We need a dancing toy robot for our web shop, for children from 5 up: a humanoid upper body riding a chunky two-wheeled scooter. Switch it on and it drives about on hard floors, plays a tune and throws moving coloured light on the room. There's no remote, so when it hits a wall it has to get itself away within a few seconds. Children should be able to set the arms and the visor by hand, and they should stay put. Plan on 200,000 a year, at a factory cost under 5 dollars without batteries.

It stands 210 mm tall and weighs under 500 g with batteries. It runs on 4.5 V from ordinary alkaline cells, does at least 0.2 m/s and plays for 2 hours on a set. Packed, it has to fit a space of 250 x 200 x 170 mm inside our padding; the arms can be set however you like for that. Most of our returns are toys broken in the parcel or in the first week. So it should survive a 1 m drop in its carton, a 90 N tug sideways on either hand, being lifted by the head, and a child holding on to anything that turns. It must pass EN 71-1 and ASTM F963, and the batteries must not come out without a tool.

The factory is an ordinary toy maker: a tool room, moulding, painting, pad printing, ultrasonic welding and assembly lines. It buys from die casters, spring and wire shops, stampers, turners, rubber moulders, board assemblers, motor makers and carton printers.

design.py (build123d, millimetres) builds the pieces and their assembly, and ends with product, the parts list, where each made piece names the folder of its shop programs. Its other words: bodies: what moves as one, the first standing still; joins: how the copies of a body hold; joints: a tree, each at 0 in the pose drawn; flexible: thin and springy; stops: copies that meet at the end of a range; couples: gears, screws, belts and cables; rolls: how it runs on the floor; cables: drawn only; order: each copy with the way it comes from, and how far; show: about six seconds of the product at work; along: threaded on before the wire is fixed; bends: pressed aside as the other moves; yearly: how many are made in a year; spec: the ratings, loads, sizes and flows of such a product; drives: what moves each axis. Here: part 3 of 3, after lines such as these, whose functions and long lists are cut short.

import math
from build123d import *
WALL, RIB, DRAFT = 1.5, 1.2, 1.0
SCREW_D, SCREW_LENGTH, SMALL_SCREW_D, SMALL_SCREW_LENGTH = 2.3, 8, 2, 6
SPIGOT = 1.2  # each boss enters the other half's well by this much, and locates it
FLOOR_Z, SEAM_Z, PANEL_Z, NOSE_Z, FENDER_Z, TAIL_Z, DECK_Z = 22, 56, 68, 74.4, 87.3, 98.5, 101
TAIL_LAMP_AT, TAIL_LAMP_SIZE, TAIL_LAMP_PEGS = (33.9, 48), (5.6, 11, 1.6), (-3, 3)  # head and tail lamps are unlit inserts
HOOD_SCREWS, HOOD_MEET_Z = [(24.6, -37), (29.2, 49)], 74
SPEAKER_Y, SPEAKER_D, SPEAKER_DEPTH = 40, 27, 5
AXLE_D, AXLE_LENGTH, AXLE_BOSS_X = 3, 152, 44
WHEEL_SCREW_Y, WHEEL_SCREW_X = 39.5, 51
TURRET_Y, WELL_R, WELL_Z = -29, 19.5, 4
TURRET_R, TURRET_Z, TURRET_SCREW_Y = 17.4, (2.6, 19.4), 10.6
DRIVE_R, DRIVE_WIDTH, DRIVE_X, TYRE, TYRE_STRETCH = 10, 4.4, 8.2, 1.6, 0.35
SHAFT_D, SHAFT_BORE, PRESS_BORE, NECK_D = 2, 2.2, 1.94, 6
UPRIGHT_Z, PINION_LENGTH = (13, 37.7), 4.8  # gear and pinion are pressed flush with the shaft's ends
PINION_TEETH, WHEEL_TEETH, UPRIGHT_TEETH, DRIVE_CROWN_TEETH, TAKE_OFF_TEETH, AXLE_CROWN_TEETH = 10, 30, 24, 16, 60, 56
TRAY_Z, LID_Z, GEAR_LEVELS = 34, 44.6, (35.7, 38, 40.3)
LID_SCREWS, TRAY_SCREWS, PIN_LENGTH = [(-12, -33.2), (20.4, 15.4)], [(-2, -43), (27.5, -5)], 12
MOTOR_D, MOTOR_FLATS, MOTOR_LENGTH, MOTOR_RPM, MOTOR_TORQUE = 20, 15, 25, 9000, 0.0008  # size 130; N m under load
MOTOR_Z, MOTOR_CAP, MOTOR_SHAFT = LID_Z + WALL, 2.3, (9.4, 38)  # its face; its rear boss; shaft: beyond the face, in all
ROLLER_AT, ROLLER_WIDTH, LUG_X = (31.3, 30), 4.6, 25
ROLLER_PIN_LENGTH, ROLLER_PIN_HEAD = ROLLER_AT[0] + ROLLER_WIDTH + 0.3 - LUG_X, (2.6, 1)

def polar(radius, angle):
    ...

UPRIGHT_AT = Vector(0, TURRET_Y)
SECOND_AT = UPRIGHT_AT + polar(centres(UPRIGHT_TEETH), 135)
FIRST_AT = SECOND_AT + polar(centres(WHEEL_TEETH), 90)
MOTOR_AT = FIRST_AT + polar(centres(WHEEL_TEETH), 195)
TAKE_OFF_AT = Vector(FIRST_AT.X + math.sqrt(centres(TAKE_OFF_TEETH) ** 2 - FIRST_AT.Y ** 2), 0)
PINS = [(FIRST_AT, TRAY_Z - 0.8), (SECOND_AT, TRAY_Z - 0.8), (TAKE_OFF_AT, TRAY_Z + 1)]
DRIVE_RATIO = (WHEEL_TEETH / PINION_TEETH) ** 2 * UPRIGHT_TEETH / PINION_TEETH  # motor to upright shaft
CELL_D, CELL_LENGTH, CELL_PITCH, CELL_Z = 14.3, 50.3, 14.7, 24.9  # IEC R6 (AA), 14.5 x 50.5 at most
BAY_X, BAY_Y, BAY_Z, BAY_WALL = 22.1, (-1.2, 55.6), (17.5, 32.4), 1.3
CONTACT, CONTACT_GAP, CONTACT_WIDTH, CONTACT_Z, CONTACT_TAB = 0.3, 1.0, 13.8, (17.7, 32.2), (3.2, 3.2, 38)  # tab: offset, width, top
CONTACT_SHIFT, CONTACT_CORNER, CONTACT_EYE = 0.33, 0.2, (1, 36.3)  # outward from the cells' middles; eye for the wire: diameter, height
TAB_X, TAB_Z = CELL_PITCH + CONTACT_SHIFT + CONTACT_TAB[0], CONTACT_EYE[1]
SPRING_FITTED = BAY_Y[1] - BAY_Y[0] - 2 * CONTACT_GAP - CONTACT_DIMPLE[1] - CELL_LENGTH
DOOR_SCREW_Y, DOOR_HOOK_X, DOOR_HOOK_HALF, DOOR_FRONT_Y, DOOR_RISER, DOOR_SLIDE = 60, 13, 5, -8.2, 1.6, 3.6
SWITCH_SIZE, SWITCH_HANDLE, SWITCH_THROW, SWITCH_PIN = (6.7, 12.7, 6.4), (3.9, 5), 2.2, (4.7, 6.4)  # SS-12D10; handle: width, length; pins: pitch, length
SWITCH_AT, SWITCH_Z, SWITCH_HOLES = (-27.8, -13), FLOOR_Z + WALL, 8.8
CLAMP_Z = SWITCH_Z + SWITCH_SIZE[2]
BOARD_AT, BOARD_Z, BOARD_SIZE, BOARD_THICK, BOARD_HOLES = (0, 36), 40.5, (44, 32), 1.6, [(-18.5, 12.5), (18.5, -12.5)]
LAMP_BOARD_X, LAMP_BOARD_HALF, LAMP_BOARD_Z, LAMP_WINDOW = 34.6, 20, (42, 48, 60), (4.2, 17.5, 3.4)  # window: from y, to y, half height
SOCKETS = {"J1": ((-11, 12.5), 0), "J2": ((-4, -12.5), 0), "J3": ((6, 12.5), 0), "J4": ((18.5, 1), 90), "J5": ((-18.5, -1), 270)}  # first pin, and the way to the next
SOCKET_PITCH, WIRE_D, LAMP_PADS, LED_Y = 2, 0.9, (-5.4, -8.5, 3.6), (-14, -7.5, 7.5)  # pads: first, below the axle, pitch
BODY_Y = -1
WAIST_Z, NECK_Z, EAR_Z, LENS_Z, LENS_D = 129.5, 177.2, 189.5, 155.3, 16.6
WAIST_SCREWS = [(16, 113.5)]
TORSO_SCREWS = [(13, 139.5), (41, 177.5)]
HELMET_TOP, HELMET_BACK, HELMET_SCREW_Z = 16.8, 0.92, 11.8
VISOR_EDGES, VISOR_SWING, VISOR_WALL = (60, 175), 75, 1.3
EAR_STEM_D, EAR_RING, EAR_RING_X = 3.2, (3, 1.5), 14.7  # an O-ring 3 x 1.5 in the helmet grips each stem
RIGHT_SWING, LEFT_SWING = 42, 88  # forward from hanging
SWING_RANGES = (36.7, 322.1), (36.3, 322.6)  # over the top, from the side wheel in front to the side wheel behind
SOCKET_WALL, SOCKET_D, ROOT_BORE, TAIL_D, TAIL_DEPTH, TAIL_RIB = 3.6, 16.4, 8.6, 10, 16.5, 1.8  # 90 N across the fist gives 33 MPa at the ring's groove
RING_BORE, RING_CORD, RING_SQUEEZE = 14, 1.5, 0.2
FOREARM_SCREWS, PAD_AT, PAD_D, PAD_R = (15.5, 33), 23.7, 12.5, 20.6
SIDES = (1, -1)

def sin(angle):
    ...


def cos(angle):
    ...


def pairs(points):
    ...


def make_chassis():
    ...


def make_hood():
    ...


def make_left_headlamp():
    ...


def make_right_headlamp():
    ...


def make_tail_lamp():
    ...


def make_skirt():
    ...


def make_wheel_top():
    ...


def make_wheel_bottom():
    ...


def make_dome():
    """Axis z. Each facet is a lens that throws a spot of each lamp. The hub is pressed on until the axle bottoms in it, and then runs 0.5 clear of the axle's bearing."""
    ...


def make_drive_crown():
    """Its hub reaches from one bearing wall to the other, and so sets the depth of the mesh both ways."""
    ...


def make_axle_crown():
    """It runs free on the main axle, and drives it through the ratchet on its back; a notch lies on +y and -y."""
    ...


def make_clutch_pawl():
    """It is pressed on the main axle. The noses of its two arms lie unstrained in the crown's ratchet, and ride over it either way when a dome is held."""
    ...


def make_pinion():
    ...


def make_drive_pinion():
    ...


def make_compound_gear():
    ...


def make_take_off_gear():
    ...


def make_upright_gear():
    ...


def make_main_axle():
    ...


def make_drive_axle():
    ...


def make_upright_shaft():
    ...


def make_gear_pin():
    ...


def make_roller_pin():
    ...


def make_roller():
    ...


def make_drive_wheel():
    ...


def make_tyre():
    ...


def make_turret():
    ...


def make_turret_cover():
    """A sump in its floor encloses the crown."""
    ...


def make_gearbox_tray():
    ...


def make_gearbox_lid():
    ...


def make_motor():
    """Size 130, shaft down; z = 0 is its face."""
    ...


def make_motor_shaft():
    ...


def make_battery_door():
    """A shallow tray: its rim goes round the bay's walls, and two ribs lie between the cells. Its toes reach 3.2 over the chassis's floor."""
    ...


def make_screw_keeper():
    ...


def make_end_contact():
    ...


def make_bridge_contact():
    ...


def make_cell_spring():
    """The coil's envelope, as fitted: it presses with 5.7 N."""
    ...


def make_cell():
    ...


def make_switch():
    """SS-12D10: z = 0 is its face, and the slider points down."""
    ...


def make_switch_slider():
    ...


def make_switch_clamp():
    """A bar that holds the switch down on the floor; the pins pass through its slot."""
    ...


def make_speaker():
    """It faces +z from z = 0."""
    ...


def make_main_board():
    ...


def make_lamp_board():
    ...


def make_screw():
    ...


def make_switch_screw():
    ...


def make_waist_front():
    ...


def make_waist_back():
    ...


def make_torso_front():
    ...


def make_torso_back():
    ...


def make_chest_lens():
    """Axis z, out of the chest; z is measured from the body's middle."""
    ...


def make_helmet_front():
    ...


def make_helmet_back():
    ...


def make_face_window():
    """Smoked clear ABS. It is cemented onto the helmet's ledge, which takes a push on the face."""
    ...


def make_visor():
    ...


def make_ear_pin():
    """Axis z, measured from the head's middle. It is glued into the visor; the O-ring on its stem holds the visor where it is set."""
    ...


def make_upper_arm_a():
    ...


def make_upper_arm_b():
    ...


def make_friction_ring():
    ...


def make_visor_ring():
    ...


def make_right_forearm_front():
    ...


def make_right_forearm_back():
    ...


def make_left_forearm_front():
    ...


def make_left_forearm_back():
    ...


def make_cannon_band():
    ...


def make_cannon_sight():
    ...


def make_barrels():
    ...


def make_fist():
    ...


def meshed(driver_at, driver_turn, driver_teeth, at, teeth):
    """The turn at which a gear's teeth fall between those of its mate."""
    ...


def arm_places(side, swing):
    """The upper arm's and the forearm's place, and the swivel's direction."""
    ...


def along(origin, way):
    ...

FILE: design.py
def screw_seat(x, z, way=1):
    """Where a screw's head bears in a back half."""
    return along((x, way * (SPIGOT + WALL), z), (0, way, 0))


SECOND_TURN = meshed(UPRIGHT_AT, 0, UPRIGHT_TEETH, SECOND_AT, PINION_TEETH)
FIRST_TURN = meshed(SECOND_AT, SECOND_TURN, WHEEL_TEETH, FIRST_AT, PINION_TEETH)
MOTOR_TURN = meshed(FIRST_AT, FIRST_TURN, WHEEL_TEETH, MOTOR_AT, PINION_TEETH)
TAKE_OFF_TURN = meshed(FIRST_AT, FIRST_TURN, PINION_TEETH, TAKE_OFF_AT, TAKE_OFF_TEETH)
AXLE_CROWN = Plane((TAKE_OFF_AT.X, 0, SEAM_Z), x_dir=(0, 0, -1), z_dir=(1, 0, 0)).location * Rot(0, 0, TAKE_OFF_TURN * PINION_TEETH / AXLE_CROWN_TEETH)
BODY, HEAD, TURRET = Location((0, BODY_Y, 0)), Location((0, BODY_Y, EAR_Z)), Location((0, TURRET_Y, DRIVE_R))
RIGHT_UPPER, RIGHT_FORE, RIGHT_SWIVEL = arm_places(-1, RIGHT_SWING)
LEFT_UPPER, LEFT_FORE, LEFT_SWIVEL = arm_places(1, LEFT_SWING)
WHEELS = [Location((0, 0, SEAM_Z), (0, 0, turn)) for turn in (0, 180)]
BAY_ENDS = [Location((0, sum(BAY_Y) / 2, 0), (0, 0, turn)) * Location((0, (BAY_Y[0] - BAY_Y[1]) / 2 + CONTACT_GAP, 0)) for turn in (0, 180)]
UPRIGHT, DOWN = Plane((0, 0, 0), x_dir=(-1, 0, 0), z_dir=(0, 1, 0)).location, (180, 0, 0)
CELLS = [(BAY_ENDS[1], CELL_PITCH), (BAY_ENDS[0], 0), (BAY_ENDS[1], -CELL_PITCH)]  # the end wall with each cell's spring, and its place there
CELL_PLACES = [end * along((x, 0, CELL_Z), (0, 1, 0)) for end, x in CELLS]
LAMP_BOARDS = [wheel * Plane((LAMP_BOARD_X - BOARD_THICK, 0, 0), x_dir=(0, 1, 0), z_dir=(1, 0, 0)).location for wheel in WHEELS]

if __name__ == "__main__":
    long_screw = make_screw()
    wheel_top, wheel_bottom, dome, compound = make_wheel_top(), make_wheel_bottom(), make_dome(), make_compound_gear()
    upper_a, upper_b, roller, roller_pin, drive_wheel, tyre = make_upper_arm_a(), make_upper_arm_b(), make_roller(), make_roller_pin(), make_drive_wheel(), make_tyre()
    assembly = Compound(children=[
        Location() * make_chassis(),  # Chassis-1
        Location() * make_hood(),  # Hood-1
        Location() * make_left_headlamp(),  # Left headlamp-1
        Location() * make_right_headlamp(),  # Right headlamp-1
        *[Location((x, y, FENDER_Z)) * make_tail_lamp() for x, y in pairs([TAIL_LAMP_AT])],  # Tail lamp
        Location(UPRIGHT_AT) * make_skirt(),  # Skirt-1
        *[Location((x, y, HOOD_MEET_Z - WALL), DOWN) * long_screw for x, y in pairs(HOOD_SCREWS)],  # Hood screw
        *[along((side * ROLLER_AT[0], ROLLER_AT[1], DRIVE_R), (side, 0, 0)) * roller for side in SIDES],  # Roller
        *[along((side * (LUG_X + ROLLER_PIN_LENGTH), ROLLER_AT[1], DRIVE_R), (side, 0, 0)) * roller_pin for side in SIDES],  # Roller pin
        along((-AXLE_LENGTH / 2, 0, SEAM_Z), (1, 0, 0)) * make_main_axle(),  # Main axle-1
        AXLE_CROWN * make_axle_crown(),  # Axle crown gear-1
        AXLE_CROWN * make_clutch_pawl(),  # Clutch pawl-1
        *[place * wheel_top for place in WHEELS],  # Wheel top
        *[place * wheel_bottom for place in WHEELS],  # Wheel bottom
        *[place * Plane.YZ.location * dome for place in WHEELS],  # Dome
        *[place * Location((WHEEL_SCREW_X, side * WHEEL_SCREW_Y, -SPIGOT - WALL), DOWN) * long_screw for place in WHEELS for side in SIDES],  # Wheel screw
        Location() * make_gearbox_tray(),  # Gearbox tray-1
        Location() * make_gearbox_lid(),  # Gearbox lid-1
        *[Location((at.X, at.Y, foot)) * make_gear_pin() for at, foot in PINS],  # Gear pin
        *[Location((x, y, MOTOR_Z)) * long_screw for x, y in LID_SCREWS],  # Lid screw
        *[Location((x, y, TRAY_Z + 1.4)) * long_screw for x, y in TRAY_SCREWS],  # Gearbox screw
        Location((MOTOR_AT.X, MOTOR_AT.Y, MOTOR_Z)) * make_motor(),  # Motor-1
        Location((MOTOR_AT.X, MOTOR_AT.Y, MOTOR_Z - MOTOR_SHAFT[0])) * make_motor_shaft(),  # Motor shaft-1
        Location((MOTOR_AT.X, MOTOR_AT.Y, MOTOR_Z - 6.8), (0, 0, MOTOR_TURN)) * make_pinion(),  # Pinion-1
        Location((FIRST_AT.X, FIRST_AT.Y, GEAR_LEVELS[2]), (0, 0, FIRST_TURN)) * compound,  # Compound gear-1
        Location((SECOND_AT.X, SECOND_AT.Y, GEAR_LEVELS[1]), (0, 0, SECOND_TURN)) * compound,  # Compound gear-2
        Location((TAKE_OFF_AT.X, 0, GEAR_LEVELS[1]), (0, 0, TAKE_OFF_TURN)) * make_take_off_gear(),  # Take-off gear-1
        Location((0, TURRET_Y, GEAR_LEVELS[0])) * make_upright_gear(),  # Upright gear-1
        Location((0, TURRET_Y, UPRIGHT_Z[0])) * make_upright_shaft(),  # Upright shaft-1
        Location((0, TURRET_Y, UPRIGHT_Z[0])) * make_drive_pinion(),  # Drive pinion-1
        TURRET * make_turret(),  # Turret-1
        TURRET * make_turret_cover(),  # Turret cover-1
        *[TURRET * Location((0, side * TURRET_SCREW_Y, -SPIGOT - WALL), DOWN) * long_screw for side in SIDES],  # Turret screw
        TURRET * along((-DRIVE_X - DRIVE_WIDTH, 0, 0), (1, 0, 0)) * make_drive_axle(),  # Drive axle-1
        TURRET * Plane((0, 0, 0), x_dir=(0, 0, 1), z_dir=(1, 0, 0)).location * make_drive_crown(),  # Drive crown gear-1
        *[TURRET * along((side * DRIVE_X, 0, 0), (side, 0, 0)) * drive_wheel for side in SIDES],  # Drive wheel
        *[TURRET * along((side * DRIVE_X, 0, 0), (side, 0, 0)) * tyre for side in SIDES],  # Tyre
        Location() * make_battery_door(),  # Battery door-1
        Location((0, DOOR_SCREW_Y, BAY_Z[0] - WALL), DOWN) * long_screw,  # Door screw-1
        Location((0, DOOR_SCREW_Y, BAY_Z[0] - 0.5)) * make_screw_keeper(),  # Screw keeper-1
        *[end * Location((-CELL_PITCH - CONTACT_SHIFT, -CONTACT, CONTACT_Z[0])) * UPRIGHT * make_end_contact() for end in BAY_ENDS],  # End contact
        *[end * Location((CELL_PITCH / 2 + CONTACT_SHIFT, -CONTACT, CONTACT_Z[0])) * UPRIGHT * make_bridge_contact() for end in BAY_ENDS],  # Bridge contact
        *[place * make_cell_spring() for place in CELL_PLACES],  # Cell spring
        *[place * Location((0, 0, SPRING_FITTED)) * make_cell() for place in CELL_PLACES],  # Cell
        Location((*SWITCH_AT, SWITCH_Z)) * make_switch(),  # Switch-1
        Location((SWITCH_AT[0], SWITCH_AT[1] - SWITCH_THROW / 2, SWITCH_Z)) * make_switch_slider(),  # Switch slider-1
        Location((*SWITCH_AT, CLAMP_Z)) * make_switch_clamp(),  # Switch clamp-1
        *[Location((SWITCH_AT[0], SWITCH_AT[1] + side * SWITCH_HOLES, CLAMP_Z + WALL)) * make_switch_screw() for side in SIDES],  # Switch screw
        Location((*BOARD_AT, BOARD_Z)) * make_main_board(),  # Main board-1
        *[Location((BOARD_AT[0] + x, BOARD_AT[1] + y, BOARD_Z + BOARD_THICK)) * long_screw for x, y in BOARD_HOLES],  # Board screw
        *[place * make_lamp_board() for place in LAMP_BOARDS],  # Lamp board
        Location((0, SPEAKER_Y, TAIL_Z - WALL)) * make_speaker(),  # Speaker-1
        BODY * make_waist_front(),  # Waist front-1
        BODY * make_waist_back(),  # Waist back-1
        *[BODY * screw_seat(x, z) * long_screw for x, z in pairs(WAIST_SCREWS)],  # Waist screw
        BODY * make_torso_front(),  # Torso front-1
        BODY * make_torso_back(),  # Torso back-1
        *[BODY * screw_seat(x, z) * long_screw for x, z in pairs(TORSO_SCREWS)],  # Torso screw
        BODY * along((0, 0, LENS_Z), (0, -1, 0)) * make_chest_lens(),  # Chest lens-1
        HEAD * make_helmet_front(),  # Helmet front-1
        HEAD * make_helmet_back(),  # Helmet back-1
        HEAD * screw_seat(0, HELMET_SCREW_Z) * long_screw,  # Helmet screw-1

        HEAD * make_face_window(),  # Face window-1
        HEAD * Rot(90 - sum(VISOR_EDGES) / 2, 0, 0) * make_visor(),  # Visor-1
        *[HEAD * along((0, 0, 0), (side, 0, 0)) * make_ear_pin() for side in SIDES],  # Ear pin
        *[HEAD * along((side * EAR_RING_X, 0, 0), (side, 0, 0)) * make_visor_ring() for side in SIDES],  # Visor ring
        *[place * upper_a for place in (RIGHT_UPPER, LEFT_UPPER)],  # Upper arm half A
        *[place * upper_b for place in (RIGHT_UPPER, LEFT_UPPER)],  # Upper arm half B
        *[swivel.offset(-SOCKET_WALL / 2).location * make_friction_ring() for swivel in (RIGHT_SWIVEL, LEFT_SWIVEL)],  # Friction ring
        RIGHT_FORE * make_right_forearm_front(),  # Right forearm front-1
        RIGHT_FORE * make_right_forearm_back(),  # Right forearm back-1
        RIGHT_FORE * make_cannon_band(),  # Cannon band-1
        RIGHT_FORE * make_cannon_sight(),  # Cannon sight-1
        RIGHT_FORE * make_barrels(),  # Barrels-1
        LEFT_FORE * make_left_forearm_front(),  # Left forearm front-1
        LEFT_FORE * make_left_forearm_back(),  # Left forearm back-1
        LEFT_FORE * make_fist(),  # Fist-1
        *[place * screw_seat(0, z, way) * long_screw for place, way in ((RIGHT_FORE, 1), (LEFT_FORE, -1)) for z in FOREARM_SCREWS],  # Forearm screw
    ])


# ---------------------------------------------------------------- the product

def xyz(vector):
    return [round(v, 4) for v in Vector(vector)]


def way(place, *local):
    """A direction of a placed piece."""
    return xyz((place * Location(local)).position - place.position)


def copies(name, *numbers):
    return [f"{name}-{k}" for k in numbers]


def moulded(name, material, finish):
    return {name: {"folder": name.lower().replace(" ", "_").replace("-", "_"), "material": material, "finish": finish}}


def put(names, start=None, travel=40, **words):
    step = {"put": names if isinstance(names, list) else [names], **words}
    return {**step, "from": list(start), "travel": travel} if start else step


def hinge(name, moves, at, axis, on="base", **words):
    return {"name": name, "type": "hinge", "on": on, "moves": moves, "at": xyz(at), "axis": xyz(axis), **words}


def lead(colour, *points):
    """A wire of the base through these points; it leaves each end along its first and last stretch."""
    p = [Vector(point) for point in points]
    ways = [p[min(k + 1, len(p) - 1)] - p[max(k - 1, 0)] for k in range(len(p))]
    return {"d": WIRE_D, "finish": f"{colour} plastic", "through": [["base", xyz(at), xyz(along_it.normalized())] for at, along_it in zip(p, ways)]}


def plug(name, pin):
    """The last stretch of a wire, down into a socket of the main board."""
    (x, y), turn = SOCKETS[name]
    at = Vector(*BOARD_AT, BOARD_Z + BOARD_THICK) + Vector(x, y) + polar(SOCKET_PITCH * pin, turn)
    return at + Vector(0, 0, 11), at + Vector(0, 0, 5)


def lamp_leads(side, socket):
    """Plus, red, green and blue, from the back of a lamp board."""
    leads, (first, height, pitch) = [], LAMP_PADS
    for pin, colour in enumerate(("white", "red", "green", "blue")):
        start = Vector(side * (LAMP_BOARD_X - BOARD_THICK), side * (first + pitch * pin), SEAM_Z + height)
        rank = pin if side > 0 else 3 - pin  # from front to rear
        lane = side * (24 + 1.3 * rank)
        leads.append(lead(colour, start, start + Vector(-side * 2.5, 0.4, 0.3), (lane, 14, 50.5), (lane, 24 + 2 * rank, 55), *plug(socket, pin)))
    return leads


RED, BLACK, WHITE, GREY, YELLOW = "#d8140f plastic", "#141414 plastic", "#eeeaea plastic", "#8e9199 plastic", "#e3c000 plastic"
X, Y, Z, BELOW, AHEAD = (1, 0, 0), (0, 1, 0), (0, 0, 1), (0, 0, -1), (0, -1, 0)
MOTOR = {"bought": "brushed DC motor 130, 3-6 V, 9000 rpm, 0.8 mN m, 0.35 A, with knurled shaft and suppression capacitor", "finish": "zinc steel", "material": "mild steel S235"}
SWITCH = {"bought": f"slide switch SS-12D10, 2 A 250 V, handle {SWITCH_HANDLE[1]} mm", "material": "mild steel S235"}
RUN = 6 * 360
MESH_EFFICIENCY, STALL = 0.9, 3.5  # of each mesh; the motor's stall torque over its rated one
DRIVE_TORQUE = MOTOR_TORQUE * DRIVE_RATIO * MESH_EFFICIENCY ** 3
SWITCH_PINS = [Vector(SWITCH_AT[0], SWITCH_AT[1] + y, CLAMP_Z + SWITCH_PIN[1] - 0.4) for y in (0, SWITCH_PIN[0])]
MOTOR_TAGS = [MOTOR_AT + Vector(-MOTOR_FLATS / 2 - 1.8, y, MOTOR_Z + MOTOR_LENGTH - 1.8) for y in (4, -4)]
RIGHT_ARM = ["Upper arm half A-1", "Upper arm half B-1", "Friction ring-1", "Right forearm front-1", "Right forearm back-1", "Cannon band-1", "Cannon sight-1", "Barrels-1", *copies("Forearm screw", 1, 2)]
LEFT_ARM = ["Upper arm half A-2", "Upper arm half B-2", "Friction ring-2", "Left forearm front-1", "Left forearm back-1", "Fist-1", *copies("Forearm screw", 3, 4)]
RIGHT_RANGE, LEFT_RANGE = ([round(end - swing, 1) for end in ends] for ends, swing in zip(SWING_RANGES, (RIGHT_SWING, LEFT_SWING)))


def upper_arm_steps(k, upper, swivel):
    return {"group": f"upper arm {k}", "steps": [put(f"Upper arm half A-{k}"), put(f"Upper arm half B-{k}", way(upper, *Y), 20), put(f"Friction ring-{k}", xyz(-swivel.z_dir), 20)]}


def wheel_steps(k):
    return [put(f"Wheel bottom-{k}", BELOW, 50), put(f"Wheel top-{k}", Z, 50), put(copies("Wheel screw", 2 * k - 1, 2 * k), BELOW)]


product = {
    "name": "Dancing toy robot on a bump-and-go base",
    "yearly": 200000,
    "pieces": {
        **moulded("Chassis", "ABS", BLACK), **moulded("Hood", "ABS", RED), **moulded("Skirt", "ABS", BLACK), **moulded("Battery door", "ABS", BLACK), **moulded("Switch clamp", "ABS", BLACK),
        **moulded("Left headlamp", "ABS", YELLOW), **moulded("Right headlamp", "ABS", YELLOW), **moulded("Tail lamp", "ABS", YELLOW),
        **moulded("Wheel top", "ABS", "#241c1c plastic"), **moulded("Wheel bottom", "ABS", BLACK), **moulded("Dome", "PC", "clear"),
        **moulded("Roller", "acetal (POM)", BLACK), **moulded("Turret", "acetal (POM)", BLACK), **moulded("Turret cover", "acetal (POM)", BLACK),
        **moulded("Drive wheel", "acetal (POM)", BLACK), **moulded("Tyre", "TPE", "black rubber"), **moulded("Gearbox tray", "acetal (POM)", WHITE), **moulded("Gearbox lid", "acetal (POM)", WHITE),
        **{name: piece for gear in ("Pinion", "Drive pinion", "Compound gear", "Take-off gear", "Upright gear", "Drive crown gear", "Axle crown gear") for name, piece in moulded(gear, "acetal (POM)", WHITE).items()},
        "Clutch pawl": {"folder": "clutch_pawl", "material": "acetal (POM)", "finish": WHITE, "flexible": True},
        **moulded("Waist front", "ABS", WHITE), **moulded("Waist back", "ABS", WHITE), **moulded("Torso front", "ABS", RED), **moulded("Torso back", "ABS", RED),
        **moulded("Chest lens", "PS", "#8e0c18 plastic"), **moulded("Helmet front", "ABS", RED), **moulded("Helmet back", "ABS", RED),
        **moulded("Face window", "ABS", "#2a1c1e plastic"), **moulded("Visor", "ABS", BLACK), **moulded("Ear pin", "ABS", RED),
        **moulded("Upper arm half A", "ABS", GREY), **moulded("Upper arm half B", "ABS", GREY), **moulded("Fist", "ABS", GREY),
        **moulded("Right forearm front", "ABS", WHITE), **moulded("Right forearm back", "ABS", WHITE), **moulded("Left forearm front", "ABS", WHITE), **moulded("Left forearm back", "ABS", WHITE),
        **moulded("Cannon band", "ABS", RED), **moulded("Cannon sight", "ABS", RED), **moulded("Barrels", "PC", "#55452a plastic"),
        "Main axle": {"folder": "main_axle", "material": "cold-heading steel C10C", "finish": "nickel"},
        "Drive axle": {"folder": "drive_axle", "material": "cold-heading steel C10C", "finish": "nickel"},
        "Upright shaft": {"folder": "upright_shaft", "material": "cold-heading steel C10C", "finish": "nickel"},
        "Roller pin": {"folder": "roller_pin", "material": "cold-heading steel C10C", "finish": "nickel"},
        "End contact": {"folder": "end_contact", "material": "spring steel", "finish": "nickel"},
        "Bridge contact": {"folder": "bridge_contact", "material": "spring steel", "finish": "nickel"},
        "Cell spring": {"folder": "cell_spring", "material": "spring steel", "finish": "nickel"},
        "Main board": {"folder": "main_board", "material": "FR4", "finish": "green plastic"},
        "Lamp board": {"folder": "lamp_board", "material": "FR4", "finish": "green plastic"},
        "Motor": {**MOTOR, "grams": 16}, "Motor shaft": {**MOTOR, "grams": 0.8},
        "Switch": {**SWITCH, "finish": "zinc steel", "grams": 1.5}, "Switch slider": {**SWITCH, "material": "PA6", "finish": BLACK, "grams": 0.2},
        "Speaker": {"bought": f"loudspeaker {SPEAKER_D} mm, 8 ohm 0.5 W", "finish": "zinc steel", "material": "mild steel S235", "grams": 5},
        "Cell": {"bought": "CELL AA", "grams": 23}, "Gear pin": {"bought": f"ISO2338 {SHAFT_D}x{PIN_LENGTH}"}, "Friction ring": {"bought": f"ORING {RING_BORE}x{RING_CORD}"},
        "Visor ring": {"bought": f"ORING {EAR_RING[0]}x{EAR_RING[1]}"},
        "Screw keeper": {"bought": "nylon retaining washer for 2.3 mm screws", "finish": WHITE, "material": "PA6", "grams": 0.01},
        **{f"{name} screw": {"bought": f"TAPPING {SCREW_D}x{SCREW_LENGTH}"} for name in ("Hood", "Wheel", "Lid", "Gearbox", "Turret", "Door", "Board", "Waist", "Torso", "Helmet", "Forearm")},
        "Switch screw": {"bought": f"TAPPING {SMALL_SCREW_D}x{SMALL_SCREW_LENGTH}"},
    },
    "bodies": {
        "base": ["Chassis-1"],
        "turret": ["Turret-1", "Turret cover-1", *copies("Turret screw", 1, 2)],
        "drive axle": ["Drive axle-1", "Drive crown gear-1", *copies("Drive wheel", 1, 2), *copies("Tyre", 1, 2)],
        "upright shaft": ["Upright shaft-1", "Upright gear-1", "Drive pinion-1"],
        "second gear": ["Compound gear-2"], "first gear": ["Compound gear-1"], "rotor": ["Motor shaft-1", "Pinion-1"], "take-off gear": ["Take-off gear-1"],
        "axle crown": ["Axle crown gear-1"], "domes": ["Main axle-1", "Clutch pawl-1", *copies("Dome", 1, 2)],
        "left roller": ["Roller-1"], "right roller": ["Roller-2"], "slider": ["Switch slider-1"],
        "visor": ["Visor-1", *copies("Ear pin", 1, 2)], "right arm": RIGHT_ARM, "left arm": LEFT_ARM,
    },
    # Glue is solvent cement, but hot melt on the speaker. Press fits on shafts and pins are knurled, the contacts are barbed, and the tyres are stretched on.
    "joins": [
        ["Left headlamp-1", "Chassis-1", "glue"], ["Right headlamp-1", "Chassis-1", "glue"], ["Skirt-1", "Chassis-1", "glue"], *[[name, "Hood-1", "glue"] for name in ("Speaker-1", "Tail lamp-1", "Tail lamp-2")],
        *[[name, other, "press"] for k in (1, 2) for name, other in ((f"Roller pin-{k}", "Chassis-1"), (f"Dome-{k}", "Main axle-1"), (f"Drive wheel-{k}", "Drive axle-1"), (f"Tyre-{k}", f"Drive wheel-{k}"))],
        ["Clutch pawl-1", "Main axle-1", "press"], ["Drive crown gear-1", "Drive axle-1", "press"], ["Pinion-1", "Motor shaft-1", "press"],
        ["Drive pinion-1", "Upright shaft-1", "press"], ["Upright gear-1", "Upright shaft-1", "press"], ["Screw keeper-1", "Door screw-1", "press"],
        *[[name, "Chassis-1", "press"] for plate in ("End contact", "Bridge contact") for name in copies(plate, 1, 2)],
        ["Cell spring-1", "Bridge contact-2", "solder"], ["Cell spring-2", "Bridge contact-1", "solder"], ["Cell spring-3", "End contact-2", "solder"],
        ["Waist front-1", "Hood-1", "snap"], ["Waist back-1", "Hood-1", "snap"], ["Chest lens-1", "Torso front-1", "glue"], ["Face window-1", "Helmet front-1", "glue"],
        *[[f"Ear pin-{k}", "Visor-1", "glue"] for k in (1, 2)], *[[f"Upper arm half A-{k}", f"Upper arm half B-{k}", "glue"] for k in (1, 2)],
        ["Cannon band-1", "Right forearm back-1", "glue"], ["Cannon sight-1", "Right forearm front-1", "glue"],
    ],
    "joints": [
        # While the floor holds the turret's heading its wheels roll; when they are blocked, the upright shaft swings it round.
        # Its neck turns in the gearbox tray, about the same axis as the shaft; its angle is counted from the shaft, which makes the crown's couple a differential
        hinge("upright shaft", "upright shaft", (0, TURRET_Y, TRAY_Z), Z),
        hinge("turret", "turret", (0, TURRET_Y, TURRET_Z[1]), Z, "upright shaft"),
        hinge("drive wheels", "drive axle", (0, TURRET_Y, DRIVE_R), X, "turret"),
        *[hinge(name, name, at + Vector(0, 0, GEAR_LEVELS[1]), Z) for name, at in (("second gear", SECOND_AT), ("first gear", FIRST_AT), ("take-off gear", TAKE_OFF_AT))],
        hinge("rotor", "rotor", MOTOR_AT + Vector(0, 0, MOTOR_Z), Z),
        # The main axle turns in the body's bearings, and with the crown until the clutch slips; its angle is counted from the crown
        hinge("side wheels", "axle crown", (0, 0, SEAM_Z), X),
        hinge("slip clutch", "domes", (0, 0, SEAM_Z), X, "axle crown", holds_by=["Clutch pawl-1", "Axle crown gear-1"]),
        *[hinge(name, name, (side * ROLLER_AT[0], ROLLER_AT[1], DRIVE_R), X) for name, side in (("left roller", 1), ("right roller", -1))],
        {"name": "switch", "type": "slide", "on": "base", "moves": "slider", "at": [*SWITCH_AT, SWITCH_Z], "axis": list(Y), "range": [0, SWITCH_THROW]},
        hinge("visor", "visor", (0, BODY_Y, EAR_Z), X, range=[0, VISOR_SWING], holds_by=["Visor ring-1", "Ear pin-1"]),
        hinge("right arm", "right arm", RIGHT_SWIVEL.origin, RIGHT_SWIVEL.z_dir, range=RIGHT_RANGE, holds_by=["Friction ring-1", "Torso front-1"]),
        hinge("left arm", "left arm", LEFT_SWIVEL.origin, -LEFT_SWIVEL.z_dir, range=LEFT_RANGE, holds_by=["Friction ring-2", "Torso front-1"]),
    ],
    # The arms have no stops of their own: they meet the side wheels, and with the upper body off the base they turn all round
    "stops": [
        {"joint": "visor", "at": 0, "between": ["Visor-1", "Helmet back-1"]}, {"joint": "visor", "at": VISOR_SWING, "between": ["Visor-1", "Helmet front-1"]},
        *[{"joint": "right arm", "at": at, "between": ["Cannon band-1", "Wheel top-2"]} for at in RIGHT_RANGE],
        *[{"joint": "left arm", "at": at, "between": ["Fist-1", "Wheel top-1"]} for at in LEFT_RANGE],
        *[{"joint": "switch", "at": at, "between": ["Switch slider-1", "Switch-1"]} for at in (0, SWITCH_THROW)],
    ],
    "couples": [
        {"follows": "drive wheels", "drive": "turret", "ratio": PINION_TEETH / DRIVE_CROWN_TEETH, "between": ["Drive crown gear-1", "Drive pinion-1"]},
        {"follows": "second gear", "drive": "upright shaft", "ratio": -UPRIGHT_TEETH / PINION_TEETH, "between": ["Compound gear-2", "Upright gear-1"]},
        {"follows": "first gear", "drive": "second gear", "ratio": -WHEEL_TEETH / PINION_TEETH, "between": ["Compound gear-1", "Compound gear-2"]},
        {"follows": "rotor", "drive": "first gear", "ratio": -WHEEL_TEETH / PINION_TEETH, "between": ["Pinion-1", "Compound gear-1"]},
        {"follows": "take-off gear", "drive": "first gear", "ratio": -PINION_TEETH / TAKE_OFF_TEETH, "between": ["Take-off gear-1", "Compound gear-1"]},
        {"follows": "side wheels", "drive": "take-off gear", "ratio": PINION_TEETH / AXLE_CROWN_TEETH, "between": ["Axle crown gear-1", "Take-off gear-1"]},
    ],
    "bends": [["Clutch pawl-1", "Axle crown gear-1"]],
    # One motor drives axle, turret and domes: 21.6:1 to the upright shaft, 34.6:1 to the drive wheels (0.27 m/s at the rated speed) and 101:1 to the domes in the side wheels.
    "drives": [{"joint": "upright shaft", "by": ["Motor-1", "Motor shaft-1"], "rated": round(DRIVE_TORQUE, 3), "peak": round(DRIVE_TORQUE * STALL, 3), "speed": round(MOTOR_RPM * 6 / DRIVE_RATIO)}],
    "rolls": {"along": list(AHEAD), "wheels": [["drive wheels", *copies("Tyre", 1, 2)], ["left roller", "Roller-1"], ["right roller", "Roller-2"]], "driven_by": "drive wheels"},
    # Supply: three AA cells, 4.5 V; about 0.45 A running. Plus contact - slide switch - J1 - reverse-polarity MOSFET - 0.75 A resettable fuse, for shorts.
    # The switch cuts all loads. It is rated 2 A; the most that flows is 0.9 A, for half a second in a stall.
    # Motor: J2, low-side MOSFET AO3400A (5.7 A) with a flyback diode; it takes 0.2 to 0.35 A running and 0.63 A stalled on new cells.
    # A comparator reads its shunt and cuts it at two thirds of the stall current, whatever the cells' state: 0.45 s on and 1 s off, 0.75 W in the mean, until it is free.
    # A counter keeps it off after five failed starts in a row, until the toy is switched on again.
    # Speaker: J3, an NPN stage on the sound chip's PWM, through 12 ohm, 0.2 A peak. Lamp boards: J4 and J5, plus and three NPN stages, 12 to 15 mA an LED.
    # The leads end in JST PH plugs at the main board, and are soldered and held by hot melt at their other ends; plugs and hot melt aren't drawn
    "cables": [
        lead("red", (-TAB_X, BAY_Y[0] + CONTACT_GAP, TAB_Z), (-TAB_X - 1, 2.5, TAB_Z + 0.6), (-27, 2, 41), (-29, -6, 44), SWITCH_PINS[0] + Vector(0, 0, 3.5), SWITCH_PINS[0]),
        lead("red", SWITCH_PINS[1], SWITCH_PINS[1] + Vector(0, 1, 2.6), (-28.5, 0, 39.4), (-26, 14, 40), (-24, 36, 47), (-16, 48, 54), *plug("J1", 0)),
        lead("black", (TAB_X, BAY_Y[1] - CONTACT_GAP + CONTACT, TAB_Z), (TAB_X - 0.5, 57, TAB_Z + 1.5), (13, 58, 48), (2, 54, 57), *plug("J1", 1)),
        lead("red", MOTOR_TAGS[0], MOTOR_TAGS[0] + Vector(-1.5, 3, 0.6), (-22, 6, 68), (-9, 21, 60), *plug("J2", 0)),
        lead("black", MOTOR_TAGS[1], MOTOR_TAGS[1] + Vector(-2.5, 2, 1.2), (-28, -8, 72), (-21, 7, 70.5), (-7, 21, 62), *plug("J2", 1)),
        *[lead("yellow", (x, SPEAKER_Y, TAIL_Z - WALL - 3.2), (x, SPEAKER_Y, TAIL_Z - 9), (x, 27, 81), (x / 2 + 2, 28, 69), (x / 3 + 5, 46, 74), (x / 4 + 7, 53, 66), *plug("J3", pin)) for pin, x in enumerate((-8.5, 8.5))],
        *lamp_leads(1, "J4"), *lamp_leads(-1, "J5"),
    ],
    # For service, the wheel halves unscrew, the hood lifts off and the main axle lifts out with its domes; no press fit is drawn apart.
    "order": [
        put("Chassis-1"),
        put(["Left headlamp-1", "Right headlamp-1"], path=[[0, 7, 0], [0, 0, 40]]),
        *[put(f"{name}-{k}", (side, 0, 0), 20) for k, side in zip((1, 2), SIDES) for name in ("Roller", "Roller pin")],
        put("End contact-1", BELOW),
        *[step for k, plate in enumerate(("Bridge contact-2", "Bridge contact-1", "End contact-2"), 1)
          for step in ({"group": f"contact {k}", "steps": [put(plate), put(f"Cell spring-{k}", Y if k == 2 else AHEAD, 15)]}, put(f"@contact {k}", BELOW))],
        put(["Switch-1", "Switch slider-1"], Z, 60), put("Switch clamp-1", Z, 60), put(copies("Switch screw", 1, 2), Z, 60),
        put("Gearbox tray-1", Z, 70), put(copies("Gearbox screw", 1, 2), Z, 60),
        {"group": "drive axle", "steps": [put("Drive axle-1"), put("Drive crown gear-1", X, 20),
                                          *[put(f"{name}-{k}", (side, 0, 0), 15) for k, side in zip((1, 2), SIDES) for name in ("Drive wheel", "Tyre")]]},
        {"group": "upright shaft", "steps": [put("Upright shaft-1"), put("Drive pinion-1", BELOW, 15)]},
        # The turret is still open while the upright gear is pressed on: the shaft's lower end stands on the anvil.
        {"group": "turret", "steps": [put("Turret-1"), put("@upright shaft", BELOW)]}, put("@turret", BELOW, 50), put("Upright gear-1", Z, 50),
        put("@drive axle", BELOW, 30), put("Turret cover-1", BELOW, 20), put(copies("Turret screw", 1, 2), BELOW, 20), put("Skirt-1", BELOW, 20),
        put(copies("Gear pin", 1, 2, 3), Z, 50), put("Compound gear-2", Z, 50), put("Take-off gear-1", Z, 50), put("Compound gear-1", Z, 50),
        put("Gearbox lid-1", Z, 50), put(copies("Lid screw", 1, 2), Z, 50),
        {"group": "motor", "steps": [put(["Motor-1", "Motor shaft-1"]), put("Pinion-1", BELOW, 15)]}, put("@motor", Z, 50),
        put("Main board-1", Z, 50), put(copies("Board screw", 1, 2), Z, 50), put(copies("Lamp board", 1, 2), Z, 50),
        # The pawl is pressed to the depth of the press's stop, and the domes until the axle bottoms in them, all before the axle is laid in.
        {"group": "main axle", "steps": [put("Main axle-1"), put("Clutch pawl-1", (-1, 0, 0), 100), put("Axle crown gear-1", (-1, 0, 0), 100), put("Dome-1", X), put("Dome-2", (-1, 0, 0))]}, put("@main axle", Z, 70),
        {"group": "hood", "steps": [put("Hood-1"), put("Speaker-1", BELOW, 50), put(copies("Tail lamp", 1, 2), Z, 25)]}, put("@hood", Z, 40), put(copies("Hood screw", 1, 2, 3, 4), BELOW, 85),
        *wheel_steps(1), *wheel_steps(2),
        put(copies("Cell", 1, 2, 3), BELOW),
        {"group": "door", "steps": [put("Battery door-1"), put("Screw keeper-1", Z, 10)]}, put("@door", path=[[0, DOOR_SLIDE, 0], [0, 0, -30]]), put("Door screw-1", BELOW, 25),
        {"group": "head", "steps": [put("Helmet front-1"), put("Face window-1", AHEAD, 20), put(copies("Visor ring", 1, 2), Y, 15), put("Helmet back-1", Y, 25), put("Helmet screw-1", Y, 30),
                                    put("Visor-1", (0, cos(180 - sum(VISOR_EDGES) / 2), sin(sum(VISOR_EDGES) / 2)), 45), put("Ear pin-1", X, 15), put("Ear pin-2", (-1, 0, 0), 15)]},
        upper_arm_steps(1, RIGHT_UPPER, RIGHT_SWIVEL), upper_arm_steps(2, LEFT_UPPER, LEFT_SWIVEL),
        {"group": "right arm", "steps": [put("Right forearm front-1"), put("Cannon sight-1", way(RIGHT_FORE, *AHEAD), 10), put("@upper arm 1", way(RIGHT_FORE, *Y)), put("Barrels-1", way(RIGHT_FORE, *Y)),
                                         put("Right forearm back-1", way(RIGHT_FORE, *Y)), put(copies("Forearm screw", 1, 2), way(RIGHT_FORE, *Y)), put("Cannon band-1", way(RIGHT_FORE, *Z))]},
        {"group": "left arm", "steps": [put("Left forearm front-1"), put("@upper arm 2", way(LEFT_FORE, *AHEAD)), put("Fist-1", way(LEFT_FORE, *AHEAD)),
                                        put("Left forearm back-1", way(LEFT_FORE, *AHEAD)), put(copies("Forearm screw", 3, 4), way(LEFT_FORE, *AHEAD))]},
        {"group": "upper body", "steps": [put("Torso front-1"), put("Chest lens-1", Y), put("@head", Y, 50), put("@right arm", Y, 120), put("@left arm", Y, 120), put("Torso back-1", Y, 50), put(copies("Torso screw", 1, 2, 3, 4), Y),
                                          put("Waist front-1", AHEAD, 50), put("Waist back-1", Y, 50), put(copies("Waist screw", 1, 2), Y)]},
        put("@upper body", Z, 30),
    ],
    "show": [
        {"move": {"switch": SWITCH_THROW}, "seconds": 0.3}, {"light": True, "seconds": 0.3},
        {"move": {"upright shaft": -RUN, "turret": RUN, "left arm": 70, "right arm": 45}, "seconds": 1.6, "steady": True},
        {"move": {"upright shaft": -RUN - 180, "visor": VISOR_SWING, "right arm": 120, "left arm": -40}, "seconds": 1.4},
        {"move": {"upright shaft": -RUN - 360, "visor": 0}, "seconds": 1},
        {"move": {"upright shaft": -2 * RUN - 360, "turret": 2 * RUN, "left arm": 0, "right arm": 0}, "seconds": 1.6, "steady": True},
    ],
    "spec": {"grams": 400, "volts": 4.5, "size": [None, None, 210], "use": "toy"},
}
